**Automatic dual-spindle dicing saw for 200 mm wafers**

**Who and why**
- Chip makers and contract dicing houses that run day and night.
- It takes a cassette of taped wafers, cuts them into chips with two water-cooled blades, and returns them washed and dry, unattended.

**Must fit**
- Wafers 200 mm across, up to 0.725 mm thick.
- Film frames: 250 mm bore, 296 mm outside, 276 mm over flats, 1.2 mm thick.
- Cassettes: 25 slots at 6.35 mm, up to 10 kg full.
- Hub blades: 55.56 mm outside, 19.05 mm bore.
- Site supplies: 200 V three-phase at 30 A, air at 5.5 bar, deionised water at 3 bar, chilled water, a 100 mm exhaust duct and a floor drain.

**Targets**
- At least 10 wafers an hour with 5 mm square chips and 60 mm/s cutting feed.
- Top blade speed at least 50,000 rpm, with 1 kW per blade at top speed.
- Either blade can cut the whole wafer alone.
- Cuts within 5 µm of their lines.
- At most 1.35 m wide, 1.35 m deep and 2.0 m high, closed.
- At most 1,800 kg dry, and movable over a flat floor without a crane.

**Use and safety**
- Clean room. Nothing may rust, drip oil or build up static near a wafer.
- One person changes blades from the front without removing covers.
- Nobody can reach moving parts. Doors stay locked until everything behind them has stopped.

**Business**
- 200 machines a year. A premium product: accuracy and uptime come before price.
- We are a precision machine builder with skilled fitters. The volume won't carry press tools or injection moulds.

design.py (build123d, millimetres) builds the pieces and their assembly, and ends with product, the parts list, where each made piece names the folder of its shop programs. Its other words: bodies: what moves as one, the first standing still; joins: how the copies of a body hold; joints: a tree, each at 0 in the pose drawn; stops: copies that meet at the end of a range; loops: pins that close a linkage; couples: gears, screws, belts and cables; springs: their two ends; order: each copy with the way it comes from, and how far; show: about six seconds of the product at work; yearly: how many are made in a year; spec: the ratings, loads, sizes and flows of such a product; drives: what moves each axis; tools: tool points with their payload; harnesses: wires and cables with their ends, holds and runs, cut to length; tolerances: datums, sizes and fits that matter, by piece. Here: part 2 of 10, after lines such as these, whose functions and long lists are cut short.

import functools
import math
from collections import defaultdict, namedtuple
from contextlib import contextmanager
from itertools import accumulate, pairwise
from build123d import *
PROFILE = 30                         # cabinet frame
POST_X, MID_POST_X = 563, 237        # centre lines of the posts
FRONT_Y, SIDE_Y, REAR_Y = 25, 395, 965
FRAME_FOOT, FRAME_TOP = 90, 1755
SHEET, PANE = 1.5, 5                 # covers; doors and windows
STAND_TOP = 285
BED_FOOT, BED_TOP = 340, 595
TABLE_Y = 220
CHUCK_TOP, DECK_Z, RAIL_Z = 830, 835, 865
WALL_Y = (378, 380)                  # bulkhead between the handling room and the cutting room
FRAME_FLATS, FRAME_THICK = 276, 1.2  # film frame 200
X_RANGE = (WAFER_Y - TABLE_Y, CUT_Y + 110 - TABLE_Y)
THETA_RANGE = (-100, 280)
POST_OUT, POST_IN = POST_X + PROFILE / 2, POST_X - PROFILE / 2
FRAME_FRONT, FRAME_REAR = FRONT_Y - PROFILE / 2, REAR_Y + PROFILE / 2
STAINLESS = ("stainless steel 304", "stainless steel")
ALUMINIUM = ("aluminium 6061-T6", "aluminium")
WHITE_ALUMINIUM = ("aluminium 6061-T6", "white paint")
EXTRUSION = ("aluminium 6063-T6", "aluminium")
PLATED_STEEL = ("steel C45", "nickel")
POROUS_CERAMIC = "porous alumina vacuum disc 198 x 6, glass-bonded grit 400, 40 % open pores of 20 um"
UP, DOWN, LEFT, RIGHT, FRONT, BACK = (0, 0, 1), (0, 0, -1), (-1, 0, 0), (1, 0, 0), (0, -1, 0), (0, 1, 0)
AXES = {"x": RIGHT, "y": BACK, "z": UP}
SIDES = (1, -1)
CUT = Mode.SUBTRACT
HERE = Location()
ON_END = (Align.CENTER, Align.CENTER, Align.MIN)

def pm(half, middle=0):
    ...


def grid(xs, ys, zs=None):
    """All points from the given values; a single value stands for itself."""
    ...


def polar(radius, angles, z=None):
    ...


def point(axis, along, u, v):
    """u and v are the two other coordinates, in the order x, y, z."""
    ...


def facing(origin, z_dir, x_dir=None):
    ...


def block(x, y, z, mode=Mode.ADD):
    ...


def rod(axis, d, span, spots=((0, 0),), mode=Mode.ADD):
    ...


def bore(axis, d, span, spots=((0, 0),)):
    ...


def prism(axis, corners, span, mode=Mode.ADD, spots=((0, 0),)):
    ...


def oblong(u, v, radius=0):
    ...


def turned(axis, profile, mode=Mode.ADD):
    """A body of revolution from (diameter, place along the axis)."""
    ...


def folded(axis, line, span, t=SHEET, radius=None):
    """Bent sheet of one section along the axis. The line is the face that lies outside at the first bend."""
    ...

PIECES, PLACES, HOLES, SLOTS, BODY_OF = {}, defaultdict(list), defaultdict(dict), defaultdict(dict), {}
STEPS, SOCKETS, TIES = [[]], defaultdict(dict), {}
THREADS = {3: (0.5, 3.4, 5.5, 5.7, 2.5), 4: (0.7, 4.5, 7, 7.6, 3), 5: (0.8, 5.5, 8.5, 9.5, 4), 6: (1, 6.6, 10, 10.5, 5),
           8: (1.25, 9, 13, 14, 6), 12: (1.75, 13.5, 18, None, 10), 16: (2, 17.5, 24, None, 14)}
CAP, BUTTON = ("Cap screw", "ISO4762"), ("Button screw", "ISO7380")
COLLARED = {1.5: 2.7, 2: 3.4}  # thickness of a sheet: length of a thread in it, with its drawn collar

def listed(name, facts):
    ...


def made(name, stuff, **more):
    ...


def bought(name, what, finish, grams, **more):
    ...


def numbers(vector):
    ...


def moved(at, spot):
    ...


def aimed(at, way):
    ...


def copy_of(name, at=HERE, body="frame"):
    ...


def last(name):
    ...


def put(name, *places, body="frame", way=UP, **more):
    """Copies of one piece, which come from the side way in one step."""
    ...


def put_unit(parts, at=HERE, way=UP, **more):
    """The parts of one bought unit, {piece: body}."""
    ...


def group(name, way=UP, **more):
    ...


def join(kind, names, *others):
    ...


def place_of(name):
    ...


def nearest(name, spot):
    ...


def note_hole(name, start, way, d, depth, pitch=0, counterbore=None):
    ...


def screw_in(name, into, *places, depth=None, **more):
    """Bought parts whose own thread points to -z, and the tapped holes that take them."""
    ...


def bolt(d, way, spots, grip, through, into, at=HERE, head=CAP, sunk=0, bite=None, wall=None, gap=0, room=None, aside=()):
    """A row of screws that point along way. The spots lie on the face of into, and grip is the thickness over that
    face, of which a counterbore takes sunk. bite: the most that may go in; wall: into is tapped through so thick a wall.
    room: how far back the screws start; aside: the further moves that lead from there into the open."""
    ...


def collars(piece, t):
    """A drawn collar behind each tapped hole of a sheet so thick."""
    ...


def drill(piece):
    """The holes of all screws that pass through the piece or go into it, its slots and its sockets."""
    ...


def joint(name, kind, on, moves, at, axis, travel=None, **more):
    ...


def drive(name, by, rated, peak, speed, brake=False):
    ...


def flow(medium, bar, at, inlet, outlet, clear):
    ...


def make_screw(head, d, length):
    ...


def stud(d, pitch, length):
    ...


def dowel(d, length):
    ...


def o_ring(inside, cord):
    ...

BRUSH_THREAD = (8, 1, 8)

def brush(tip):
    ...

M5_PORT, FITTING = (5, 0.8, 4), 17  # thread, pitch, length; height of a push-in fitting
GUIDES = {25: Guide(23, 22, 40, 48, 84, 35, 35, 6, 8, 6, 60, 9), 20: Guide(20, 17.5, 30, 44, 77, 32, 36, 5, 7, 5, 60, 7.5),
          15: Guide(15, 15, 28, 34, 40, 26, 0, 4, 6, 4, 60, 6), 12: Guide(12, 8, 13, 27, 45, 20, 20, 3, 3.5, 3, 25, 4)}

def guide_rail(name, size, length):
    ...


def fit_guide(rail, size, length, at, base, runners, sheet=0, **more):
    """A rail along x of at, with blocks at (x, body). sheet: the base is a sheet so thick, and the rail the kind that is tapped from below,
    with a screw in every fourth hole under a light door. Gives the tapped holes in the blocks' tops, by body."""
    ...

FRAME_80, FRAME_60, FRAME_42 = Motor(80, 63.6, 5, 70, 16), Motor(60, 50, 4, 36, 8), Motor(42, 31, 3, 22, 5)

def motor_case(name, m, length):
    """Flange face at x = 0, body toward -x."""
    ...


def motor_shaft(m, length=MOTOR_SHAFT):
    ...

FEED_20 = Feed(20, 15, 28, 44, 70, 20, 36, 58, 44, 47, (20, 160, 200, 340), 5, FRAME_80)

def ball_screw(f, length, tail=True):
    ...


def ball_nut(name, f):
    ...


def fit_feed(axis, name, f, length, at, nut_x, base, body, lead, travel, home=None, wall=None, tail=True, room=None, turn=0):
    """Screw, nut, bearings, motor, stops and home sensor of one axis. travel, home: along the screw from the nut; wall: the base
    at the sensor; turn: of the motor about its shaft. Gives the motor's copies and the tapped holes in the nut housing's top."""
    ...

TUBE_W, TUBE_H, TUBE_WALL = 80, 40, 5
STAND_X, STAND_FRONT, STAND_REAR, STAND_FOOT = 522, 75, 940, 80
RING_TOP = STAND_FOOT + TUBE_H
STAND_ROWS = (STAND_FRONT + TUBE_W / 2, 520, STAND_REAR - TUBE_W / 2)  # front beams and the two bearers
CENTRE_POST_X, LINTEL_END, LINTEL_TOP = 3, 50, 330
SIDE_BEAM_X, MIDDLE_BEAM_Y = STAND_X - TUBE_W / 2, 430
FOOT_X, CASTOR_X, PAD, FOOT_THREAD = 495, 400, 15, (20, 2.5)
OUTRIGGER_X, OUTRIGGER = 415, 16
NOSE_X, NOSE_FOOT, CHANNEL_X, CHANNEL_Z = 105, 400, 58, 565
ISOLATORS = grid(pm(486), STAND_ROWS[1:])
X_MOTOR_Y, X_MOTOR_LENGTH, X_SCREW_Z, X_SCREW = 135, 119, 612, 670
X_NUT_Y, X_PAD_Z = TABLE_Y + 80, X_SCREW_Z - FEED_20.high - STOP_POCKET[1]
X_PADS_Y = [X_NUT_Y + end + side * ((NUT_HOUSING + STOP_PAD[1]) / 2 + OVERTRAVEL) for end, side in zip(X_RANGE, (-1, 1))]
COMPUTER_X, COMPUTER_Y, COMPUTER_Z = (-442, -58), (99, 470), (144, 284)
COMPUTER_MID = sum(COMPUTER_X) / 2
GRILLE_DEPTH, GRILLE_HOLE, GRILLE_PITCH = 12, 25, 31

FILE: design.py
def fit_stand():
    low, high = STAND_FOOT + TUBE_H / 2, STAND_TOP - TUBE_H / 2
    front, middle, rear = STAND_ROWS
    post_x, along_y, upright = STAND_X - TUBE_H / 2, Rot(0, 0, 90), Rot(0, 90, 0)
    with group("stand"):  # MAG welded
        beams = put("Stand cross beam", Pos(0, front, low), Pos(0, rear, low))
        sides = put("Stand side beam", *[Pos(x, (front + rear) / 2, low) * along_y for x in pm(SIDE_BEAM_X)])
        join("weld", sides, *beams)
        join("weld", put("Stand middle beam", Pos(0, MIDDLE_BEAM_Y, low)), *sides)
        spots = [(-post_x, middle), (post_x, middle), (-post_x, rear), (post_x, rear), (post_x, front)]
        posts = put("Stand post", *[Pos(x, y, (low + high) / 2) * upright for x, y in spots])
        for post, under in zip(posts, (*sides, beams[1], beams[1], beams[0])):
            join("weld", post, under)
        tall = put("Stand tall post", *[Pos(x, front, (STAND_FOOT + LINTEL_TOP) / 2) * upright for x in (-post_x, CENTRE_POST_X)])
        join("weld", tall, beams[0])
        bearers = put("Stand bearer", Pos(0, middle, high), Pos(0, rear, high))
        join("weld", posts[:2], bearers[0])
        join("weld", posts[2:4], bearers[1])
        join("weld", put("Stand front beam", Pos((STAND_X + CENTRE_POST_X + TUBE_H / 2) / 2, front, high)), posts[4], tall[1])
        for spot in grid(pm(40, 102), STAND_FRONT, high + 5):
            note_hole(last("Stand front beam"), spot, BACK, 5, TUBE_WALL)
        ties = put("Stand tie", *[Pos(x, (front + middle) / 2, high) * along_y for x in (-SIDE_BEAM_X, 200)])
        join("weld", ties, bearers[0])
        join("weld", ties[1:], "Stand front beam")
        join("weld", ties[0], tall[0])
        join("weld", put("Stand lintel", Pos((LINTEL_END - STAND_X) / 2, front, LINTEL_TOP - TUBE_H / 2)), *tall)
        join("weld", put("Lock lug", Pos(0, STAND_FRONT, LINTEL_TOP)), "Stand lintel")
        join("weld", put("Outrigger", *[Pos(x, FRONT_Y, FRAME_FOOT) for x in pm(OUTRIGGER_X)], way=FRONT), beams[0])
        join("weld", put("Rear outrigger", *[Pos(x, REAR_Y, FRAME_FOOT) for x in pm(OUTRIGGER_X)], way=BACK), beams[1])
        for beam, y in zip(beams, (front, rear)):
            for side in SIDES:
                at = Pos(side * FOOT_X, y, STAND_FOOT) * Rot(0, 0, 90 - 90 * side)
                join("weld", put("Foot pad", at, way=DOWN), beam)
        for at in PLACES["Foot pad"]:
            for x in (0, CASTOR_X - FOOT_X):
                note_hole(nearest("Foot pad", at.position), moved(at, (x, 0, -PAD)), UP, FOOT_THREAD[0], PAD, FOOT_THREAD[1])
            put_unit({"Castor": "frame", "Castor wheel": "frame"}, at * Pos(CASTOR_X - FOOT_X, 0, -PAD), DOWN)
        put("Levelling foot", *[Pos(*spot) for spot in grid(pm(FOOT_X), (front, rear), 0)], way=DOWN)

    put("Computer tray", Pos(0, 0, RING_TOP), way=FRONT)
    put("Computer", way=FRONT, travel=450)
    left, right = COMPUTER_X[0] - 11, COMPUTER_X[1] + 11
    for beam, xs, y in ((beams[0], (left, right), front), (sides[0], left, MIDDLE_BEAM_Y), ("Stand middle beam", right, MIDDLE_BEAM_Y)):
        bolt(5, DOWN, grid(xs, y, RING_TOP), 5, ("Computer", "Computer tray"), beam, bite=12, wall=TUBE_WALL)
    put("Air filter", way=FRONT)
    put("Filter grille", way=FRONT)
    bolt(3, BACK, grid(pm(178, COMPUTER_MID), COMPUTER_Y[0], sum(COMPUTER_Z) / 2), GRILLE_DEPTH, ("Filter grille", "Air filter"), "Computer", head=BUTTON)

    screw_in("Isolator", "Stand bearer", *[Pos(x, y, STAND_TOP) for x, y in ISOLATORS], depth=TUBE_WALL)
    put("Bed")
    bolt(12, DOWN, [(x, y, BED_FOOT) for x, y in ISOLATORS], NOSE_FOOT - BED_FOOT, "Bed", "Isolator", sunk=4, bite=16)
    put("Shipping lock", Pos(0, STAND_FRONT, NOSE_FOOT), way=FRONT)
    bolt(12, BACK, [(0, STAND_FRONT, NOSE_FOOT + 38)], 5, "Shipping lock", "Bed")
    bolt(12, BACK, grid(pm(31), STAND_FRONT, NOSE_FOOT - 25), 5, "Shipping lock", "Lock lug", wall=25)


# ---------------------------------------------------------------- cabinet frame
BOTTOM_Z, TOP_Z = FRAME_FOOT + PROFILE / 2, FRAME_TOP - PROFILE / 2
SILL_TOP, CASSETTE_SILL_TOP = 906.5, 573
PAN_Z, PAN_RAILS_X, PAN_HANGER = 716, (-195, 207), 20
PAN_HANGER_X = PAN_RAILS_X[0] - (PROFILE + PAN_HANGER) / 2
LOW_RAIL_Z, SIDE_RAIL_Z, WAIST_Z, LEFT_RAIL_Z, SHORT_POST_Y = 355, 582, 885, 750, 700
WALL_RAILS_Z, SHELF_Z, REAR_RAIL_Z = (1266, 1412), 1470, 1020
LIP, SLOT_NUT = 2.5, (0.5, 6.5)  # a slot's lip; a nut's nose and back, under the profile's face
BAY = (FRONT_Y + PROFILE / 2, SIDE_Y - PROFILE / 2)
REAR_BAY = (SIDE_Y + PROFILE / 2, REAR_Y - PROFILE / 2)
MID_POST = pm(PROFILE / 2, MID_POST_X)
Member = namedtuple("Member", "axis span size")  # rails of one length are drilled alike, and fit in any of their places
MEMBERS = {
    "Corner post": Member("z", (FRAME_FOOT, FRAME_TOP), 30),
    "Left side post": Member("z", (FRAME_FOOT, FRAME_TOP), 30),
    "Right side post": Member("z", (FRAME_FOOT, FRAME_TOP), 30),
    "Left rear post": Member("z", (FRAME_FOOT, FRAME_TOP), 30),
    "Right rear post": Member("z", (FRAME_FOOT, FRAME_TOP), 30),
    "Middle post": Member("z", (FRAME_FOOT + PROFILE, SILL_TOP - SHEET), 30),
    "Cassette post": Member("z", (FRAME_FOOT, CASSETTE_SILL_TOP - SHEET), 30),
    "Short post": Member("z", (SIDE_RAIL_Z + PROFILE / 2, WAIST_Z - PROFILE / 2), 30),
    "Bottom rail": Member("x", pm(POST_IN), 30),
    "Cross rail": Member("x", pm(POST_IN), 30),
    "Sill rail": Member("x", (-POST_IN, MID_POST[0]), 30),
    "Cassette rail": Member("x", (MID_POST[1], POST_IN), 30),
    "Bay rail": Member("y", BAY, 30),
    "Deck rail": Member("y", (BAY[0], WALL_Y[0]), 30),
    "Side rail": Member("y", REAR_BAY, 30),
    "Pan rail": Member("y", (FRAME_FRONT, REAR_BAY[1]), 30),
    "Light rail": Member("x", (-POST_IN, PAN_RAILS_X[0] + 10), 20),
    "Light post": Member("z", (LOW_RAIL_Z + 10, PAN_Z - PROFILE), 20),
}
# size: half the slot, lip, half the room behind it, its straight depth, half the core, half the slot's floor, core hole
SECTIONS = {30: (4, LIP, 8.25, 2.75, 6, 4.5, 6.8), 20: (3, 1.8, 5.5, 1.5, 4, 2.8, 4.2)}
MEMBER_STEPS = {}


def slotted_section(size):
    slot, lip, room, deep, core, floor, hole = SECTIONS[size]
    half = size / 2
    side = [(slot, half), (slot, half - lip), (room, half - lip), (room, half - lip - deep), (floor, core)]
    with BuildSketch() as section:
        RectangleRounded(size, size, 1.5)
        with PolarLocations(0, 4):
            Polygon(*side[::-1], *[(-u, v) for u, v in side], align=None, mode=CUT)
        Circle(hole / 2, mode=CUT)
    return section.sketch


def profile(name):
    """Slotted aluminium section along z, about its middle."""
    _, span, size = MEMBERS[name]
    with BuildPart() as bar:
        extrude(slotted_section(size), (span[1] - span[0]) / 2, both=True)
        drill(name)
    return bar.part


@made("Corner post", EXTRUSION)
def make_corner_post():
    return profile("Corner post")


@made("Left side post", EXTRUSION)
def make_left_side_post():
    return profile("Left side post")


@made("Right side post", EXTRUSION)
def make_right_side_post():
    return profile("Right side post")


@made("Left rear post", EXTRUSION)
def make_left_rear_post():
    return profile("Left rear post")


@made("Right rear post", EXTRUSION)
def make_right_rear_post():
    return profile("Right rear post")


@made("Middle post", EXTRUSION)
def make_middle_post():
    return profile("Middle post")


@made("Cassette post", EXTRUSION)
def make_cassette_post():
    return profile("Cassette post")


@made("Short post", EXTRUSION)
def make_short_post():
    return profile("Short post")


@made("Bottom rail", EXTRUSION)
def make_bottom_rail():
    return profile("Bottom rail")


@made("Cross rail", EXTRUSION)
def make_cross_rail():
    return profile("Cross rail")


@made("Sill rail", EXTRUSION)
def make_sill_rail():
    return profile("Sill rail")


@made("Cassette rail", EXTRUSION)
def make_cassette_rail():
    return profile("Cassette rail")


@made("Bay rail", EXTRUSION)
def make_bay_rail():
    return profile("Bay rail")


@made("Deck rail", EXTRUSION)
def make_deck_rail():
    return profile("Deck rail")


@made("Side rail", EXTRUSION)
def make_side_rail():
    return profile("Side rail")


@made("Pan rail", EXTRUSION)
def make_pan_rail():
    return profile("Pan rail")


@made("Light rail", EXTRUSION)
def make_light_rail():
    return profile("Light rail")


@made("Light post", EXTRUSION)
def make_light_post():
    return profile("Light post")


@made("Pan hanger", ALUMINIUM)
def make_pan_hanger():
    """Hangs the left pan rail from the sill rail, behind the console, so that the light rail and post carry only a cover"""
    with BuildPart() as bar:
        block(pm(PAN_HANGER / 2), pm(PAN_HANGER / 2), (PAN_Z - PROFILE, SILL_TOP - SHEET - PROFILE))
        drill("Pan hanger")
    return bar.part


def slot_nut(name, length=16):
    with BuildPart() as nut:
        block(pm(length / 2), pm(6.5), (LIP, SLOT_NUT[1]))
        block(pm(length / 2), pm(3.9), SLOT_NUT)
        drill(name)
    return nut.part


@bought("Slot nut M4", "slot nut 8, M4", "zinc steel", 6)
def make_slot_nut_m4():
    return slot_nut("Slot nut M4")


@bought("Twin slot nut M4", "slot nut 8, two M4 at 40", "zinc steel", 21)
def make_twin_slot_nut_m4():
    return slot_nut("Twin slot nut M4", 56)


@bought("Slot nut M6", "slot nut 8, M6", "zinc steel", 6)
def make_slot_nut_m6():
    return slot_nut("Slot nut M6")


GUSSET, GUSSET_WALL, GUSSET_SCREW = 40, 5, 27


@bought("Gusset", "die-cast corner bracket 40 x 40 x 28, ready to fit, with two captive M6 screws and hammer nuts that clamp it in slot 8", "aluminium", 55)
def make_gusset():
    seats = (Pos(GUSSET_SCREW, 0, 0), facing((0, 0, GUSSET_SCREW), RIGHT, UP))
    screw = make_screw(BUTTON, 6, 10)
    with BuildPart() as bracket:
        prism("y", [(0, 0), (GUSSET, 0), (GUSSET, GUSSET_WALL), (GUSSET_WALL, GUSSET), (0, GUSSET)], pm(14))
        block((GUSSET_WALL, GUSSET), pm(11), (GUSSET_WALL, GUSSET), CUT)
        with Locations(*[at * Pos(0, 0, GUSSET_WALL) for at in seats]):
            add(screw)
        with Locations(*[at * Pos(0, 0, -SLOT_NUT[1]) for at in seats]):
            Box(15, 7.7, SLOT_NUT[1] - SLOT_NUT[0], align=ON_END)
    return bracket.part


@bought("Magnet catch", "magnet catch 50 x 16", "black plastic", 22)
def make_magnet_catch():
    with BuildPart() as catch:
        prism("z", oblong(pm(26), pm(8), 3), (0, 3))
        prism("z", oblong(pm(15), pm(8), 1), (3, 10))
        drill("Magnet catch")
    return catch.part


def member(name, u, v, way=UP, turn=0, **more):
    """One profile with its axis at u, v; its slot nuts are slid in before it is fitted."""
    axis, span, _ = MEMBERS[name]
    at = facing(point(axis, sum(span) / 2, u, v), AXES[axis], BACK if axis == "x" else RIGHT) * Rot(0, 0, turn)
    with group(f"{name.lower()} {len(PLACES[name]) + 1}", way, **more):
        bar, = put(name, at)
        MEMBER_STEPS[bar] = STEPS[-1]
    return bar


def member_at(spot, way):
    """The profile that a screw meets at the spot."""
    for bar in MEMBER_STEPS:
        _, span, size = MEMBERS[bar.rpartition("-")[0]]
        x, y, z = moved(place_of(bar).inverse(), Vector(spot) + Vector(way) * (size / 2))
        if math.hypot(x, y) < 0.01 and abs(z) < (span[1] - span[0]) / 2:
            return bar
    raise ValueError(f"no profile at {spot}")


def slide_nut(nut, spot, way):
    bar = member_at(spot, way)
    along, steps = aimed(place_of(bar), UP), MEMBER_STEPS[bar]
    if len(steps) == 1:
        steps.append({"put": [], "from": list(along), "travel": FRAME_TOP})
    steps[1]["put"].append(copy_of(nut, facing(spot, way, along)))


def nut_bolt(d, way, spots, grip, through, nut, head=BUTTON, bite=8.5, **more):
    bolt(d, way, spots, grip, through, nut, head=head, bite=bite, wall=SLOT_NUT[1] - SLOT_NUT[0], gap=SLOT_NUT[0], **more)


def slot_bolt(d, way, spots, grip, through, at=HERE, twin=False, **more):
    """A row of screws into nuts in the frame's slots. twin: two screws share one nut."""
    way, spots = aimed(at, way), [moved(at, spot) for spot in spots]
    nut = f"Twin slot nut M{d}" if twin else f"Slot nut M{d}"
    for spot in [(Vector(spots[0]) + Vector(spots[1])) / 2] if twin else spots:
        slide_nut(nut, spot, way)
    nut_bolt(d, way, spots, grip, through, nut, **more)


def end_bolt(bar, ends=SIDES):
    """M8 screws through the crossing profiles into the core of this one."""
    _, span, _ = MEMBERS[bar.rpartition("-")[0]]
    for end in ends:
        spot, way = moved(place_of(bar), (0, 0, end * (span[1] - span[0]) / 2)), aimed(place_of(bar), (0, 0, -end))
        bolt(8, way, [spot], PROFILE, member_at(spot, -Vector(way)), bar, sunk=9, bite=20)


def gusset(corner, first, second):
    at = facing(corner, second, first)
    bars = [member_at(moved(at, spot), aimed(at, way)) for spot, way in (((GUSSET_SCREW, 0, 0), DOWN), ((0, 0, GUSSET_SCREW), LEFT))]
    join("clamp", put("Gusset", at, way=numbers((Vector(first) + Vector(second)).normalized()), travel=30), *bars)


def fit_lower_frame():
    for y, tab, way in ((FRONT_Y, "Outrigger", FRONT), (REAR_Y, "Rear outrigger", BACK)):
        rail = member("Bottom rail", y, BOTTOM_Z, way)
        bolt(8, DOWN, grid(pm(OUTRIGGER_X), y, FRAME_FOOT), PROFILE, rail, tab, sunk=9, bite=20, wall=OUTRIGGER)
    member("Corner post", -POST_X, FRONT_Y, LEFT)
    member("Cassette post", POST_X, FRONT_Y, RIGHT)
    for hand, side, way in (("Left", -1, LEFT), ("Right", 1, RIGHT)):
        member(f"{hand} rear post", side * POST_X, REAR_Y, way)
        member("Side rail", side * POST_X, BOTTOM_Z, way)
        member(f"{hand} side post", side * POST_X, SIDE_Y, way)
        end_bolt(last("Side rail"), [-1])
        gusset((side * POST_X, REAR_BAY[1], FRAME_FOOT + PROFILE), FRONT, UP)
    end_bolt("Bottom rail-1")
    end_bolt("Bottom rail-2")
    member("Middle post", MID_POST_X, FRONT_Y, FRONT)
    for x, way in ((-POST_IN, RIGHT), (MID_POST[0], LEFT), (MID_POST[1], RIGHT), (POST_IN, LEFT)):
        gusset((x, FRONT_Y, FRAME_FOOT + PROFILE), way, UP)
    end_bolt(member("Cassette rail", FRONT_Y, CASSETTE_SILL_TOP - SHEET - PROFILE / 2, FRONT))
    end_bolt(member("Bay rail", POST_X, CASSETTE_SILL_TOP - SHEET - PROFILE / 2, RIGHT), [1])
    gusset((POST_X, BAY[0], CASSETTE_SILL_TOP - SHEET - PROFILE), BACK, DOWN)
    for z in (BOTTOM_Z + 70, LOW_RAIL_Z + 45, DECK_Z - PROFILE / 2):
        end_bolt(member("Bay rail", -POST_X, z, LEFT))
    for z in (LEFT_RAIL_Z, WAIST_Z):
        end_bolt(member("Side rail", -POST_X, z, LEFT))
    end_bolt(member("Side rail", POST_X, SIDE_RAIL_Z, RIGHT))
    end_bolt(member("Side rail", POST_X, WAIST_Z, RIGHT))
    end_bolt(member("Short post", POST_X, SHORT_POST_Y, RIGHT), [1])
    for y, way in ((SHORT_POST_Y - PROFILE / 2, FRONT), (SHORT_POST_Y + PROFILE / 2, BACK), (REAR_BAY[1], FRONT)):
        gusset((POST_X, y, SIDE_RAIL_Z + PROFILE / 2), way, UP)
    for y, way in zip(REAR_BAY, (BACK, FRONT)):
        gusset((POST_X, y, SIDE_RAIL_Z - PROFILE / 2), way, DOWN)
    pan_rail_z = PAN_Z - PROFILE / 2
    end_bolt(member("Cross rail", REAR_Y, pan_rail_z, BACK))
    rail = member("Light rail", FRONT_Y, LOW_RAIL_Z, FRONT)
    bolt(5, RIGHT, [(-POST_IN, FRONT_Y, LOW_RAIL_Z)], PROFILE, "Corner post", rail, sunk=9, bite=15)
    post = member("Light post", PAN_RAILS_X[0], FRONT_Y, FRONT)
    bolt(5, UP, [(PAN_RAILS_X[0], FRONT_Y, LOW_RAIL_Z + 10)], 20, rail, post, bite=15)
    left, right = (member("Pan rail", x, pan_rail_z, FRONT, turn) for x, turn in zip(PAN_RAILS_X, (0, -90)))
    for rail in (left, right):
        end_bolt(rail, [1])
    bolt(6, DOWN, [(PAN_RAILS_X[0], FRONT_Y, PAN_Z - PROFILE)], PROFILE, left, post, sunk=9, bite=19)
    spot = (MID_POST[0], FRONT_Y, pan_rail_z)
    slot_bolt(6, RIGHT, [spot], PROFILE, right, head=CAP, sunk=9, bite=9)
    note_hole(last("Middle post"), spot, RIGHT, THREADS[6][1], PROFILE)  # for the screw's tip


def fit_catches():
    front = [((POST_X, FRAME_FRONT, 471), FRONT), ((MID_POST_X, FRAME_FRONT, 784), FRONT), ((-POST_X, FRAME_FRONT, 510), FRONT)]
    sides = [((POST_OUT, FRONT_Y, 440), RIGHT), ((POST_OUT, REAR_Y, 825), RIGHT), ((-POST_OUT, REAR_Y, 825), LEFT),
             ((-POST_OUT, SIDE_Y, 825), LEFT), ((-POST_OUT, FRONT_Y, 560), LEFT)]
    for spot, way in front + sides:
        at = facing(spot, way, UP)
        slot_bolt(4, DOWN, grid(pm(20), 0, 0), 3, put("Magnet catch", at, way=way), at, twin=True)
    for bar, spot, way, along in (("Light post", (PAN_RAILS_X[0], FRONT_Y - 10, 510), FRONT, UP), ("Light rail", (-276, FRONT_Y, LOW_RAIL_Z - 10), DOWN, RIGHT)):
        at = facing(spot, way, along)
        bolt(4, DOWN, grid(pm(20), 0, 0), 3, put("Magnet catch", at, way=way), bar, at, bite=14)
    at = facing((-95, PAN_FRONT, 845), FRONT, RIGHT)
    bolt(4, DOWN, grid(pm(20), 0, 0), 3, put("Magnet catch", at, way=FRONT), "Pan front", at, BUTTON, bite=5, wall=COLLARED[PAN_SHEET])


# ---------------------------------------------------------------- X axis, theta axis, chuck and frame clamps
# Origin of the table's pieces: the middle of the chuck's top.
TABLE = Pos(0, TABLE_Y, CHUCK_TOP)
X_RAIL_X, X_RAIL, X_BLOCK_Y, X_TABLE_X, X_TABLE_Y, X_TABLE_CORNER = 82, 700, 70, 110, 112, 6
# The sensors look at the table's sides. Each limit trips past the end of the travel, and the drive brakes as the pad takes up
SENSOR_GAP, SENSOR_FOOT, LIMIT_TRIP, X_SENSOR_TOP, X_HOME_Y = 1.5, 2, 0.5, 655, 128
X_LIMITS_Y = [TABLE_Y + end + side * (X_TABLE_Y - X_TABLE_CORNER + LIMIT_TRIP) for end, side in zip(X_RANGE, (-1, 1))]
X_TABLE_Z = (BED_TOP + GUIDES[25].top - CHUCK_TOP, -155)
THETA_MOTOR_TOP, THETA_HOUSING_TOP, THETA_HOUSING_D, HUB_D, SEAL_D = -80, -67, 174, 90, 110
COVER_TOP, COVER_X, COVER_Y, COVER_FLANGE = THETA_HOUSING_TOP + 2, 200, 125, 14
SEAL_TOP, SEAL_NECK_D, HUB_SKIRT = COVER_TOP + 8, 128, 8  # the seal stands above the flooded cover, under the hub's skirt
BASE_D, BASE_FLAT, BASE_Z, SPIGOT_D = 190, 92, (-40, -20), 52
CHUCK_D, CHUCK_FACE_D, POROUS_D, POROUS = 220, 210, 198, 6
CLAMP_ROD_Y, CLAMP_ROD_Z, CLAMP_REST_Z, CLAMP_AXIS, CLAMP_HUB_Y = 41, -29, -4, (155, -24), 24.5
SETUP_X, SETUP_Y = 100, 225
# Four passages rise from a rotary union through the hub. Their places are given along and across the table's diagonal
DIAGONAL, BRANCH, BRANCH_V, BRANCH_ARM = Rot(0, 0, 45), 40, 11.5, 5.2
WAFER_PORT, SEAT_PORT, SEAT_OUTLET, CLAMP_PORTS = (-10, 0), (11, 0), (41, 0), grid(-8, pm(BRANCH_V))
SEAT_RING, SEAT_RING_D, PORT_RING_D, CORD = ((SEAT_PORT[0] + SEAT_OUTLET[0]) / 2, 0), 36, 5, 2
HUB_TOP, HUB_PLATE_D, HUB_PLAY, THETA_BORE, THETA_PILOT, THETA_FLANGE_D = BASE_Z[0] + 2, 144, 0.04, 40, 60, 156
UNION_Z, UNION_PIN, UNION_PORTS, TUBE_CHANNEL = (-128, THETA_MOTOR_TOP - 3), (0, 15), grid(pm(6), pm(5)), (22, 10)
CHUCK_PIN, BASE_RECESSES = polar(39, [320]), ((150, 93, 0.5), (93, 66, 1))  # outer and inner diameter, depth
VACUUM_RINGS, VACUUM_GROOVE, PLENUM_D, PLENUM = (180, 130, 80), (4, 2), 32, 9


def on_diagonal(*spots):
    return [moved(DIAGONAL, (*spot, 0))[:2] for spot in spots]


@bought("X rail", "profile rail guide size 25", "steel", 2250)
def make_x_rail():
    return guide_rail("X rail", 25, X_RAIL)


@bought("X ball screw", "ground ball screw 20 x 10", "steel", 1500)
def make_x_ball_screw():
    return ball_screw(FEED_20, X_SCREW)


@bought("X ball nut", "ground ball screw 20 x 10", "steel", 300)
def make_x_ball_nut():
    return ball_nut("X ball nut", FEED_20)


@bought("X motor", "AC servo motor 750 W 200 V 2.4 N m 5000 rpm with encoder", "#dcd8cc paint", 2400)
def make_x_motor():
    return motor_case("X motor", FRAME_80, X_MOTOR_LENGTH)


@bought("X motor shaft", "AC servo motor 750 W 200 V 2.4 N m 5000 rpm with encoder", "steel", 100)
def make_x_motor_shaft():
    return motor_shaft(FRAME_80)


@bought("X limit sensor", "flat inductive sensor, 4 mm on steel, on a foot bracket, 24 V 0.3 W", "black plastic", 20)
def make_x_limit_sensor():
    """The outer two are the limits. The one between them finds home."""
    top = X_SENSOR_TOP - BED_TOP
    with BuildPart() as sensor:  # its foot lies on the bed, under the guide blocks' way
        prism("y", [(0, 0), (8, 0), (8, top, 1), (0, top)], pm(6))
        block((-17, 8), pm(10), (0, SENSOR_FOOT))
        drill("X limit sensor")
    return sensor.part


@made("X table", PLATED_STEEL)
def make_x_table():
    top, (wide, deep) = X_TABLE_Z[1], TUBE_CHANNEL
    with BuildPart() as table:
        prism("z", oblong(pm(X_TABLE_X), pm(X_TABLE_Y), X_TABLE_CORNER), X_TABLE_Z)
        block(pm(CHANNEL_X - 1), pm(X_TABLE_Y), (X_TABLE_Z[0], X_SCREW_Z + FEED_20.under - CHUCK_TOP), CUT)  # passes over the motor
        bore("z", THETA_PILOT, (top - 4, top))
        prism("z", oblong((-130, 14), pm(wide / 2), 8), (top - deep, top), CUT)  # for the union's tubes
        bore("z", 4.5, (top - 12, top), [UNION_PIN])
        drill("X table")
    return table.part


@bought("Theta motor", "direct-drive motor 130, 8 N m, 200 V 200 W, crossed roller bearing and encoder", "black paint", 4200)
def make_theta_motor():
    foot, top = X_TABLE_Z[1], THETA_MOTOR_TOP
    with BuildPart() as case:
        turned("z", [(THETA_BORE, foot - 3), (THETA_PILOT - 0.04, foot - 3), (THETA_PILOT - 0.04, foot), (THETA_FLANGE_D - 0.1, foot),
                     (THETA_FLANGE_D - 0.1, foot + 8), (130, foot + 8), (130, top - 4), (HUB_D + 0.1, top - 4), (HUB_D + 0.1, top - 11.97),
                     (104.1, top - 11.97), (104.1, top - 25.03), (THETA_BORE, top - 25.03)])
        drill("Theta motor")
    return case.part


@bought("Theta rotor", "direct-drive motor 130, 8 N m, 200 V 200 W, crossed roller bearing and encoder", "steel", 1300)
def make_theta_rotor():
    top = THETA_MOTOR_TOP
    with BuildPart() as rotor:
        turned("z", [(THETA_BORE, top - 25), (104, top - 25), (104, top - 12), (HUB_D, top - 12), (HUB_D, top), (THETA_BORE, top)])
        drill("Theta rotor")
    return rotor.part


@made("Theta housing", ALUMINIUM)
def make_theta_housing():
    foot, top = X_TABLE_Z[1], THETA_HOUSING_TOP
    with BuildPart() as housing:
        turned("z", [(THETA_FLANGE_D, foot + 1), (THETA_FLANGE_D + 2, foot), (206, foot), (206, foot + 10), (THETA_HOUSING_D, foot + 10),
                     (THETA_HOUSING_D, top), (SEAL_NECK_D, top), (SEAL_NECK_D, SEAL_TOP), (SEAL_D + 1, SEAL_TOP), (SEAL_D, SEAL_TOP - 1), (SEAL_D, SEAL_TOP - 8),
                     (SEAL_D - 10, SEAL_TOP - 8), (SEAL_D - 10, top - 14), (THETA_FLANGE_D, top - 14)])
        bore("x", 24, pm(110), [(0, foot + 30)])  # for cooling air and the motor's cable
        drill("Theta housing")
    return housing.part


def lip_seal(shaft, seat, wide):
    with BuildPart() as seal:
        turned("z", [(seat, -wide), (seat, 0), (shaft + 4, 0), (shaft, -5), (shaft + 3, -6), (shaft + 7, -2), (seat - 4, -2), (seat - 4, -wide)])
    return seal.part


@bought("Theta seal", "rotary shaft seal 90 x 110 x 8", "black rubber", 45, material="rubber FKM")
def make_theta_seal():
    return lip_seal(HUB_D, SEAL_D, 8)


@made("Table cover", STAINLESS)
def make_table_cover():
    with BuildPart() as cover:
        folded("x", [(-COVER_Y, COVER_TOP - COVER_FLANGE), (-COVER_Y, COVER_TOP), (COVER_Y, COVER_TOP), (COVER_Y, COVER_TOP - COVER_FLANGE)], pm(COVER_X), 2)
        bore("z", SEAL_NECK_D + 1, (THETA_HOUSING_TOP, COVER_TOP))
        collars("Table cover", 2)
        drill("Table cover")
    return cover.part


@made("Theta hub", STAINLESS)
def make_theta_hub():
    foot, top, spigot, plate, groove = THETA_MOTOR_TOP, HUB_TOP, THETA_BORE - 0.03, HUB_PLATE_D - HUB_PLAY, 0.75 * CORD
    with BuildPart() as hub:
        turned("z", [(0, UNION_Z[1]), (spigot - 1, UNION_Z[1]), (spigot, UNION_Z[1] + 0.5), (spigot, foot), (HUB_D - 2, foot), (HUB_D, foot + 2),
                     (HUB_D, top - 16), (SEAL_NECK_D + 6, top - 16), (SEAL_NECK_D + 6, top - 16 - HUB_SKIRT), (plate, top - 16 - HUB_SKIRT),
                     (plate, top - 0.5), (plate - 1, top), (0, top)])
        bore("z", 4, (UNION_Z[1], top), [WAFER_PORT, SEAT_PORT, *CLAMP_PORTS])
        bore("z", PORT_RING_D + 2 * CORD, (top - groove, top), [WAFER_PORT, *CLAMP_PORTS])
        with BuildSketch(Plane.XY.offset(top)):
            with Locations(SEAT_RING):
                Circle((SEAT_RING_D + CORD) / 2 + 0.7 * CORD)
                Circle((SEAT_RING_D + CORD) / 2 - 0.7 * CORD, mode=CUT)
                SlotCenterToCenter(SEAT_OUTLET[0] - SEAT_PORT[0] - 2, 5)
        extrude(amount=-groove, mode=CUT)
        drill("Theta hub")
    return hub.part


@listed("Port O-ring", {"bought": f"ORING {PORT_RING_D}x{CORD}", "material": "rubber NBR", "finish": "black rubber"})
def make_port_o_ring():
    return o_ring(PORT_RING_D, CORD)


@listed("Seat O-ring", {"bought": f"ORING {SEAT_RING_D}x{CORD}", "material": "rubber NBR", "finish": "black rubber"})
def make_seat_o_ring():
    return o_ring(SEAT_RING_D, CORD)


@bought("Union body", "four-way rotary union for air and vacuum, with face seals and push-in ports 4", "aluminium", 85)
def make_union_body():
    foot, top = UNION_Z
    with BuildPart() as body:
        turned("z", [(0, foot), (36, foot), (36, top - 10.5), (20.06, top - 10.5), (20.06, top - 15.97), (26.06, top - 15.97), (26.06, foot + 15.97),
                     (0, foot + 15.97)])
        bore("z", 4, (foot, foot + 13), UNION_PORTS)
        rod("z", 4, (X_TABLE_Z[1] - 10, foot), [UNION_PIN])  # keeps it from turning
    return body.part


@bought("Union shaft", "four-way rotary union for air and vacuum, with face seals and push-in ports 4", "stainless steel", 140)
def make_union_shaft():
    foot, top = UNION_Z
    with BuildPart() as shaft:
        turned("z", [(0, foot + 16), (26, foot + 16), (26, top - 16), (20, top - 16), (20, top - 10), (38, top - 10), (38, top), (0, top)])
        bore("z", 4, (top - 8, top), on_diagonal(WAFER_PORT, SEAT_PORT, *CLAMP_PORTS))
        drill("Union shaft")
    return shaft.part

@made("Table base", STAINLESS)
def make_table_base():
    foot, top = BASE_Z
    with BuildPart() as base:
        turned("z", [(0, HUB_TOP), (HUB_PLATE_D, HUB_TOP), (HUB_PLATE_D, foot), (BASE_D, foot), (BASE_D, top - 2), (BASE_D - 12, top),
                     (SPIGOT_D + 2, top), (SPIGOT_D, top - 1), (SPIGOT_D, top - 5), (0, top - 5)])
        for outer, inner, deep in BASE_RECESSES:
            turned("z", [(inner, top - deep), (outer, top - deep), (outer, top), (inner, top)], CUT)
        block(pm(BASE_FLAT), pm(BASE_FLAT), BASE_Z, Mode.INTERSECT)
        with Locations(DIAGONAL * Pos(0, 0, foot)):
            Box(2 * BASE_FLAT, 2 * BASE_D, top - foot, align=ON_END, mode=Mode.INTERSECT)
        with Locations(*[DIAGONAL * facing((0, v, CLAMP_ROD_Z), RIGHT) for v in pm(BRANCH_V)]):
            Cylinder(2, BASE_D, mode=CUT)  # one gallery shuts the clamps and one opens them
        bore("z", 4, BASE_Z, on_diagonal(WAFER_PORT, SEAT_OUTLET))
        bore("z", 3, (foot, CLAMP_ROD_Z), on_diagonal(*CLAMP_PORTS))
        bore("z", 8.2, (top - 10, top), CHUCK_PIN)
        drill("Table base")
    return base.part


def vacuum_pocket():
    """Seat of a porous plate, with the grooves that spread the vacuum under it."""
    wide, deep = VACUUM_GROOVE
    bore("z", POROUS_D + 0.1, (-POROUS, 0))
    with BuildSketch(Plane.XY.offset(-POROUS)) as grooves:
        for d in VACUUM_RINGS:
            Circle(d / 2)
            Circle(d / 2 - wide, mode=CUT)
        for angle in (0, 90):
            SlotOverall(VACUUM_RINGS[0] - 2, wide, rotation=angle)
    extrude(grooves.sketch, -deep, mode=CUT)


@made("Chuck body", STAINLESS)
def make_chuck_body():
    seat = BASE_Z[1]
    with BuildPart() as chuck:  # wafer chuck 200
        turned("z", [(6, seat - 4), (SPIGOT_D - 1, seat - 4), (SPIGOT_D - 0.04, seat - 3.5), (SPIGOT_D - 0.04, seat), (CHUCK_D, seat), (CHUCK_D, -5),
                     (CHUCK_FACE_D, -3), (CHUCK_FACE_D, 0), (PLENUM_D, 0), (PLENUM_D, -PLENUM), (6, -PLENUM)])
        vacuum_pocket()
        bore("z", 8, (seat, seat + 7), CHUCK_PIN)
    return chuck.part


@listed("Dowel pin 8x12", {"bought": "ISO2338 8x12", "finish": "stainless steel"})
def make_chuck_pin():
    return dowel(8, 12)


@bought("Porous plate", POROUS_CERAMIC, "#6e1630 ceramic", 425, material="ceramic Al2O3")
def make_porous_plate():
    with BuildPart() as plate:
        rod("z", POROUS_D, (-POROUS, 0))
    return plate.part


CLAMP_RODS = grid(pm(CLAMP_ROD_Y), CLAMP_ROD_Z)
CLAMP_BLOCK, CLAMP_BAR, CLAMP_LUG, CLAMP_ROD = (BASE_FLAT, 112), (122, 140), 158, (-18, 70)
ROD_D, ROD_SPIGOT, CLAMP_HALF, THUMB_SCREW_X = 10, 8, 54, 131
CLAMP_PORTS_X, CLAMP_PORT_Z = (128, 135), -41


@made("Clamp block", STAINLESS)
def make_clamp_block():
    with BuildPart() as holder:
        block(CLAMP_BLOCK, pm(51), (BASE_Z[0] + 2, BASE_Z[1] - 1))
        bore("x", ROD_SPIGOT, CLAMP_BLOCK, CLAMP_RODS)
        drill("Clamp block")
    return holder.part


@made("Clamp rod", STAINLESS)
def make_clamp_rod():
    (start, end), spigot, shank = CLAMP_ROD, ROD_SPIGOT + 0.03, ROD_D - 0.06
    with BuildPart() as pin:
        turned("x", [(0, start), (spigot - 1, start), (spigot, start + 1), (spigot, 0), (shank, 0), (shank, end - 2), (ROD_D + 3, end - 2),
                     (ROD_D + 3, end), (0, end)])
    return pin.part


@made("Clamp rest", STAINLESS)
def make_clamp_rest():
    """The flat of a film frame 200 lies on the bar, which slides on the rods to suit other frames."""
    half = [(CLAMP_BAR[0], -CLAMP_HALF, 0), (CLAMP_LUG, -CLAMP_HALF, 0), (CLAMP_LUG, -30, 0), (CLAMP_BAR[1], -30, 4.5)]
    with BuildPart() as rest:
        prism("z", half + [(x, -y, r) for x, y, r in half[::-1]], (CLAMP_ROD_Z - 8, CLAMP_REST_Z))
        block((CLAMP_BAR[0], CLAMP_LUG), pm(30), (CLAMP_ROD_Z - 8, CLAMP_REST_Z - 12), CUT)
        bore("x", ROD_D, (CLAMP_BAR[0], CLAMP_LUG), CLAMP_RODS)
        drill("Clamp rest")
    return rest.part


THUMB_SCREW, LOCK_SPRING_D, LOCK_SPRING_WIRE, LOCK_SPRING_FREE = 20, 8, 0.8, 16
LOCK_SPRING = THUMB_SCREW - (CLAMP_HALF - CLAMP_ROD_Y - (ROD_D - 0.06) / 2)


@bought("Thumb screw", "knurled screw M4 x 20 with a flat point", "stainless steel", 4, threads=stud(4, 0.7, THUMB_SCREW))
def make_thumb_screw():
    with BuildPart() as screw:
        turned("z", [(0, -THUMB_SCREW), (3, -THUMB_SCREW), (4, 0.5 - THUMB_SCREW), (4, 0), (11, 0), (11, 2.5), (10, 3), (0, 3)])
    return screw.part


@made("Lock spring", STAINLESS)
def make_lock_spring():
    """Keeps the thumb screw from shaking out while it is slack."""
    with BuildPart() as spring:
        rod("z", LOCK_SPRING_D, (0, LOCK_SPRING))
        bore("z", LOCK_SPRING_D - 2 * LOCK_SPRING_WIRE, (0, LOCK_SPRING))
    return spring.part


@listed("Set screw M4x16", {"bought": "ISO4026 M4x16", "finish": "stainless steel"})
def make_set_screw():
    with BuildPart() as screw:
        turned("z", [(0, -16), (3.1, -16), (4, -15.5), (4, 0), (0, 0)])
        with BuildSketch():
            RegularPolygon(1, 6, major_radius=False)
        extrude(amount=-2.3, mode=CUT)
    return screw.part


@bought("Clamp actuator", "vane rotary air actuator size 15, 90 degrees, 0.3 N m", "aluminium", 75)
def make_clamp_actuator():
    with BuildPart() as case:
        rod("y", 28, pm(20), [CLAMP_AXIS])
        block((CLAMP_BAR[0] + 2, CLAMP_AXIS[0]), pm(16), (CLAMP_REST_Z - 28, CLAMP_REST_Z - 12))
        block((CLAMP_PORTS_X[0] - 4, CLAMP_PORTS_X[1] + 4), pm(8), (CLAMP_PORT_Z - 4, CLAMP_REST_Z - 28))
        bore("y", 4, pm(8), grid(CLAMP_PORTS_X, CLAMP_PORT_Z))  # push-in ports, for either side
        bore("y", 6.06, (-15, 20), [CLAMP_AXIS])
        bore("y", 18.06, pm(8.03), [CLAMP_AXIS])
        drill("Clamp actuator")
    return case.part


@bought("Clamp actuator shaft", "vane rotary air actuator size 15, 90 degrees, 0.3 N m", "stainless steel", 20)
def make_clamp_actuator_shaft():
    with BuildPart() as shaft:
        rod("y", 6, (-14, CLAMP_HUB_Y), [CLAMP_AXIS])
        rod("y", 18, pm(8), [CLAMP_AXIS])
        rod("y", 17, (CLAMP_HUB_Y - 4, CLAMP_HUB_Y), [CLAMP_AXIS])
        drill("Clamp actuator shaft")
    return shaft.part


@made("Clamp finger", STAINLESS)
def make_clamp_finger():
    top, cheek = CLAMP_REST_Z + FRAME_THICK + SHEET, CLAMP_HUB_Y + SHEET
    with BuildPart() as finger:
        folded("x", [(cheek, CLAMP_AXIS[1] - 10), (cheek, top), (-22, top)], (CLAMP_AXIS[0] - 11, CLAMP_AXIS[0] + 8))
        prism("z", [(131, -22, 3), (CLAMP_AXIS[0], -22), (CLAMP_AXIS[0], 20), (131, 20, 3)], (top - SHEET, top))
        drill("Clamp finger")
    return finger.part


@bought("Branch fitting", "push-in Y fitting M5 for two tubes 4", "#d8d8d2 plastic", 8, threads=stud(*M5_PORT))
def make_branch_fitting():
    eye = (BRANCH_ARM + 1.8, 24)
    arms = grid(pm(BRANCH_ARM), 0)
    with BuildPart() as fitting:
        turned("z", [(0, -4), (5, -4), (5, 0), (11, 0), (11, 7), (9, 7), (9, 18), (0, 18)])
        prism("z", oblong(pm(2 * BRANCH_ARM), pm(BRANCH_ARM), 5), (18, BRANCH - 4))
        rod("z", 9, (BRANCH - 4, BRANCH), arms)
        rod("x", 6.4, pm(2 * BRANCH_ARM), [eye])
        bore("x", 3.2, pm(2 * BRANCH_ARM), [eye])
        bore("z", 4, (20, BRANCH), arms)
        bore("z", 2, (-4, 22))
        block(pm(BRANCH_ARM), pm(1.5), (20, 23), CUT)
    return fitting.part


SEAT_X, SEAT_Y, SEAT_Z, SENSOR_LEAD = 120, (55, 108), (THETA_HOUSING_TOP - 30, THETA_HOUSING_TOP), (SETUP_X - 32, 98)
SEAT_SCREWS_Z = pm(7, THETA_HOUSING_TOP - 16)
SENSOR_BOX, SENSOR_ARM_TOP, PRISM_TOP, SENSOR_HINGE, SENSOR_SWING = 30, 25, 43, (30.5, 30), 180
SENSOR_ARM_SCREWS = grid(pm(13), (81, 99))


@made("Sensor seat", ALUMINIUM)
def make_sensor_seat():
    """A saddle on the theta housing. The sensor arms are screwed into it through the table's cover"""
    with BuildPart() as saddle:
        prism("z", oblong(pm(SEAT_X), SEAT_Y, 3), SEAT_Z)
        bore("z", THETA_HOUSING_D, SEAT_Z)
        bore("y", THREADS[6][1], SEAT_Y, grid(0, SEAT_SCREWS_Z))
        prism("z", oblong(pm(9), (-9, 30), 7), SEAT_Z, CUT, grid(pm(SENSOR_LEAD[0]), SENSOR_LEAD[1]))
        drill("Sensor seat")
    return saddle.part


@made("Sensor arm", WHITE_ALUMINIUM)
def make_sensor_arm():
    end, heel = SETUP_Y + 25, COVER_Y - BELLOWS_LAP - 2
    with BuildPart() as arm:
        prism("x", [(74, 0), (heel, 0), (heel, 8, 6.5), (end, 8), (end, SENSOR_ARM_TOP), (180, SENSOR_ARM_TOP), (150, 17, 12), (74, 17)], pm(24))
        chamfer(arm.edges().filter_by(Axis.Z).group_by(Axis.Y)[0], 3)
        drill("Sensor arm")
    return arm.part


HEIGHT_SENSOR = "through-beam blade height sensor, sealed in a box with a clear flap lid on a geared actuator 0.05 N m, 24 V 2 W"


@bought("Blade height sensor", HEIGHT_SENSOR, "#d8dbe6 plastic", 130)
def make_blade_height_sensor():
    """Its prisms pass between the cooling nozzles. Before each reading the lid opens at the loading place, where the curtain's pipes rinse
    and then dry them."""
    with BuildPart() as sensor:
        prism("z", oblong(pm(42), pm(25), 3), (0, SENSOR_BOX))
        block(pm(6), pm(5), (SENSOR_BOX, PRISM_TOP))
        block(pm(3), pm(5), (SENSOR_BOX, PRISM_TOP), CUT)
        block(pm(20), (0, SENSOR_HINGE[0]), (SENSOR_BOX - 4, SENSOR_BOX))
        rod("x", 8, pm(20), [SENSOR_HINGE])
        bore("x", 4.06, pm(20), [SENSOR_HINGE])
        drill("Blade height sensor")
    return sensor.part


@bought("Sensor lid", HEIGHT_SENSOR, "#d8dbe6 clear", 16)
def make_sensor_lid():
    with BuildPart() as lid:
        prism("z", oblong(pm(43), pm(26), 4), (SENSOR_BOX, PRISM_TOP + 2.5))
        prism("z", oblong(pm(40), pm(23), 2), (SENSOR_BOX, PRISM_TOP + 1), CUT)
        prism("z", oblong(pm(40), pm(23), 2), (PRISM_TOP + 2, PRISM_TOP + 2.5), CUT)
        for span in ((-24, -20.2), (20.2, 24)):
            block(span, (25, SENSOR_HINGE[0]), (SENSOR_BOX, SENSOR_BOX + 4))
            rod("x", 8, span, [SENSOR_HINGE])
        rod("x", 4, pm(24), [SENSOR_HINGE])
    return lid.part


BRUSH_SEAT, BRUSH_ANGLES, CHUCK_BRUSH_Z = THETA_HOUSING_D / 2 - 1, (155, 170), THETA_HOUSING_TOP - 8


@bought("Chuck brush", "sprung silver-graphite brush with its lead, in a long insulating M8 holder of PEEK", "#b9a98c plastic", 5, threads=stud(*BRUSH_THREAD))
def make_chuck_brush():
    return brush(HUB_D / 2 - BRUSH_SEAT)


def fit_x_axis():
    for y in (X_LIMITS_Y[0], X_HOME_Y, X_LIMITS_Y[1]):
        at = Pos(X_TABLE_X + SENSOR_GAP, y, BED_TOP)
        bolt(4, DOWN, [(-12, 0, 0)], SENSOR_FOOT, put("X limit sensor", at), "Bed", at, BUTTON)
    tops = []
    for x in pm(X_RAIL_X):
        middle = STAND_FRONT + 5 + X_RAIL / 2
        runners = [(y - middle, "x table") for y in pm(X_BLOCK_Y, TABLE_Y)]
        tops += fit_guide("X rail", 25, X_RAIL, facing((x, middle, BED_TOP), UP, BACK), "Bed", runners, bite=17)["x table"]
    at = facing((0, X_MOTOR_Y, X_SCREW_Z), UP, BACK)
    join("glue", put("Stop pad", *[Pos(0, y, X_PAD_Z) for y in X_PADS_Y]), "Bed")
    motor, nut = fit_feed("x axis", "X", FEED_20, X_SCREW, at, X_NUT_Y - X_MOTOR_Y, "Bed", "x table", 10, X_RANGE)
    put("X table", TABLE, body="x table")
    thick = X_TABLE_Z[1] - X_TABLE_Z[0]
    bolt(6, DOWN, tops, thick, "X table", "Guide block 25", sunk=8, bite=8)
    bolt(5, DOWN, nut, CHUCK_TOP + X_TABLE_Z[1] - X_SCREW_Z - FEED_20.under, "X table", "Nut housing 20", sunk=7)
    joint("x axis", "slide", "frame", "x table", (0, TABLE_Y, X_SCREW_Z), BACK, X_RANGE)
    drive("x axis", motor, 1350, 4000, 600)

    motor = put_unit({"Theta motor": "x table", "Theta rotor": "chuck"}, TABLE)
    bolt(5, DOWN, polar(71, range(45, 360, 90), X_TABLE_Z[1]), 8, "Theta motor", "X table", TABLE)
    put("Theta housing", TABLE, body="x table")
    bolt(6, DOWN, polar(95, (15, 165, 195, 345), X_TABLE_Z[1]), 10, "Theta housing", "X table", TABLE)
    join("press", put("Theta seal", TABLE * Pos(0, 0, SEAL_TOP), body="x table"), "Theta housing")
    for angle in BRUSH_ANGLES:  # one earths the hub past its greased bearing, and the other proves that it does
        at = TABLE * Rot(0, 0, angle) * facing((BRUSH_SEAT, 0, CHUCK_BRUSH_Z), RIGHT, DOWN)
        note_hole(last("Theta housing"), moved(at, UP), aimed(at, DOWN), 6, (THETA_HOUSING_D - HUB_D) / 2, counterbore=(13, 1))
        screw_in("Chuck brush", "Theta housing", at, travel=45)
    put("Sensor seat", TABLE, body="x table", way=BACK)
    bolt(6, FRONT, grid(0, THETA_HOUSING_D / 2, SEAT_SCREWS_Z), SEAT_Y[1] - THETA_HOUSING_D / 2, "Sensor seat", "Theta housing", TABLE, bite=9)
    joint("theta", "hinge", "x table", "chuck", (0, TABLE_Y, CHUCK_TOP), UP, THETA_RANGE)
    drive("theta", motor, 8, 24, 360)


def fit_clamp(name, at):
    outward = aimed(at, RIGHT)
    put("Clamp block", at, body="chuck", way=outward)
    bolt(5, LEFT, grid(BASE_FLAT, pm(22), CLAMP_ROD_Z), CLAMP_BLOCK[1] - BASE_FLAT, "Clamp block", "Table base", at, bite=7)
    with group(name, outward):
        actuator = put_unit({"Clamp actuator": "chuck", "Clamp actuator shaft": name}, at)
        put("Clamp finger", at, body=name)
        bolt(3, FRONT, grid(CLAMP_AXIS[0], CLAMP_HUB_Y, pm(5.5, CLAMP_AXIS[1])), SHEET, "Clamp finger", actuator[1], at, BUTTON, bite=4, wall=4)
        put("Clamp rest", at, body="chuck", way=aimed(at, LEFT))
        bolt(3, DOWN, grid(CLAMP_BAR[0] + 5.5, pm(9), CLAMP_REST_Z - 12), 12, "Clamp rest", "Clamp actuator", at, BUTTON, sunk=4, bite=8)
        rods = put("Clamp rod", *[at * Pos(CLAMP_BLOCK[1], y, z) for y, z in CLAMP_RODS], body="chuck", way=outward, travel=80)
        for y, z in CLAMP_RODS:
            note_hole(last("Clamp rest"), moved(at, (CLAMP_LUG - 8, y, CLAMP_REST_Z)), DOWN, 4, CLAMP_REST_Z - z, THREADS[4][0], (THREADS[4][1], 10))
        put("Set screw M4x16", *[at * Pos(CLAMP_LUG - 8, y, z + (ROD_D - 0.06) / 2 + 16) for y, z in CLAMP_RODS], body="chuck")
        seat = at * facing((THUMB_SCREW_X, CLAMP_HALF, CLAMP_ROD_Z), BACK)
        note_hole(last("Clamp rest"), seat.position, aimed(seat, DOWN), 4, CLAMP_HALF - CLAMP_ROD_Y, THREADS[4][0])
        put("Lock spring", seat, body="chuck", way=aimed(seat, UP))
        put("Thumb screw", seat * Pos(0, 0, LOCK_SPRING), body="chuck", way=aimed(seat, UP), travel=25)
    join("press", rods, "Clamp block")
    joint(name, "hinge", "chuck", name, moved(at, (CLAMP_AXIS[0], 0, CLAMP_AXIS[1])), aimed(at, BACK), (0, 90))
    drive(name, actuator, 0.3, 0.3, 300)


def fit_chuck():
    put("Table cover", TABLE, body="x table")  # bedded in sealant
    bolt(4, DOWN, polar(81, range(45, 360, 90), THETA_HOUSING_TOP), 2, "Table cover", "Theta housing", TABLE, BUTTON, bite=6)
    fit_bellows()
    for side in SIDES:  # for the sensors' leads
        at = TABLE * Pos(side * SENSOR_LEAD[0], SENSOR_LEAD[1], COVER_TOP)
        note_hole(last("Table cover"), at.position, DOWN, 8, 2)
        put("Grommet", at, body="x table")
    for n, side in enumerate(SIDES, 1):
        at, lid = TABLE * Pos(side * SETUP_X, 0, COVER_TOP), f"sensor lid {n}"
        box = at * Pos(0, SETUP_Y, SENSOR_ARM_TOP)
        with group(f"blade height sensor {n}"):
            arm, = put("Sensor arm", at, body="x table")
            sensor = put_unit({"Blade height sensor": "x table", "Sensor lid": lid}, box)
            bolt(4, UP, grid(pm(16), 0, 0), 17, arm, sensor[0], box, sunk=9)
        bolt(4, DOWN, [(*spot, -2) for spot in SENSOR_ARM_SCREWS], 19, arm, "Sensor seat", at, sunk=5, bite=11)
        for spot in SENSOR_ARM_SCREWS:
            note_hole(last("Table cover"), moved(at, (*spot, 0)), DOWN, THREADS[4][1], 2)
        joint(lid, "hinge", "x table", lid, moved(box, (0, *SENSOR_HINGE)), LEFT, (0, SENSOR_SWING))
        drive(lid, sensor, 0.05, 0.05, 180)
    diagonal = TABLE * DIAGONAL
    with group("theta hub", travel=120):
        put("Theta hub", diagonal, body="chuck")
        put_unit({"Union body": "x table", "Union shaft": "chuck"}, TABLE, DOWN)
        bolt(4, DOWN, grid(3, pm(14.5), UNION_Z[1]), HUB_TOP - UNION_Z[1], "Theta hub", "Union shaft", diagonal, sunk=26, bite=6)
    bolt(6, DOWN, polar(33, (60, 180, 300), THETA_MOTOR_TOP), HUB_TOP - THETA_MOTOR_TOP, "Theta hub", "Theta rotor", diagonal, sunk=12, bite=10)
    for ring, spots in (("Port O-ring", [WAFER_PORT, *CLAMP_PORTS]), ("Seat O-ring", [SEAT_RING])):
        put(ring, *[diagonal * Pos(*spot, HUB_TOP - 0.375 * CORD) for spot in spots], body="chuck")
    with group("table base", travel=100):
        put("Table base", TABLE, body="chuck")
        for k in range(4):
            fit_clamp(f"clamp {k + 1}", TABLE * Rot(0, 0, 90 * k))
        screw_in("Branch fitting", "Table base", *[diagonal * facing((side * BASE_FLAT, v, CLAMP_ROD_Z), (side, 0, 0), UP) for side in SIDES for v in pm(BRANCH_V)])
    bolt(8, DOWN, polar(61, (75, 195, 315), HUB_TOP), BASE_Z[1] - HUB_TOP, "Table base", "Theta hub", TABLE, sunk=9, wall=16)
    with group("chuck"):
        put("Chuck body", TABLE, body="chuck")
        join("press", put("Dowel pin 8x12", TABLE * Pos(*CHUCK_PIN[0], BASE_Z[1] - 6), body="chuck", way=DOWN), "Chuck body")
        join("glue", put("Porous plate", TABLE, body="chuck"), "Chuck body")
    join("rests", "Chuck body", "Table base")  # in its spigot; in use suction holds it down
    flow("vacuum", 0.8, diagonal, (0, 0, 1 - PLENUM), (*WAFER_PORT, UNION_Z[1] + 2), 1)


# ---------------------------------------------------------------- water pan, bellows and mist hood
PAN_SHEET, PAN_X, PAN_FRONT, PAN_REAR, PAN_RIM = 2, 210, 16, 925, 825
PAN_NOSE_X, PAN_WING_Y, CURB_X, CURB_TOP = 182, 60, 125, 745
CHAMBER_Y, SPILL_Z = (412, 601), 800  # the cutting chamber's floors spill over the troughs' rims here
HOOD_FRONT, HOOD_TOP, STUB, CUFF, STUBS_END = CHAMBER_Y[1] + SHEET, 1000, 63, 18, FRAME_REAR + 40
EXHAUST, EXHAUST_D, DRAIN_D = (0, 920), 100, 32
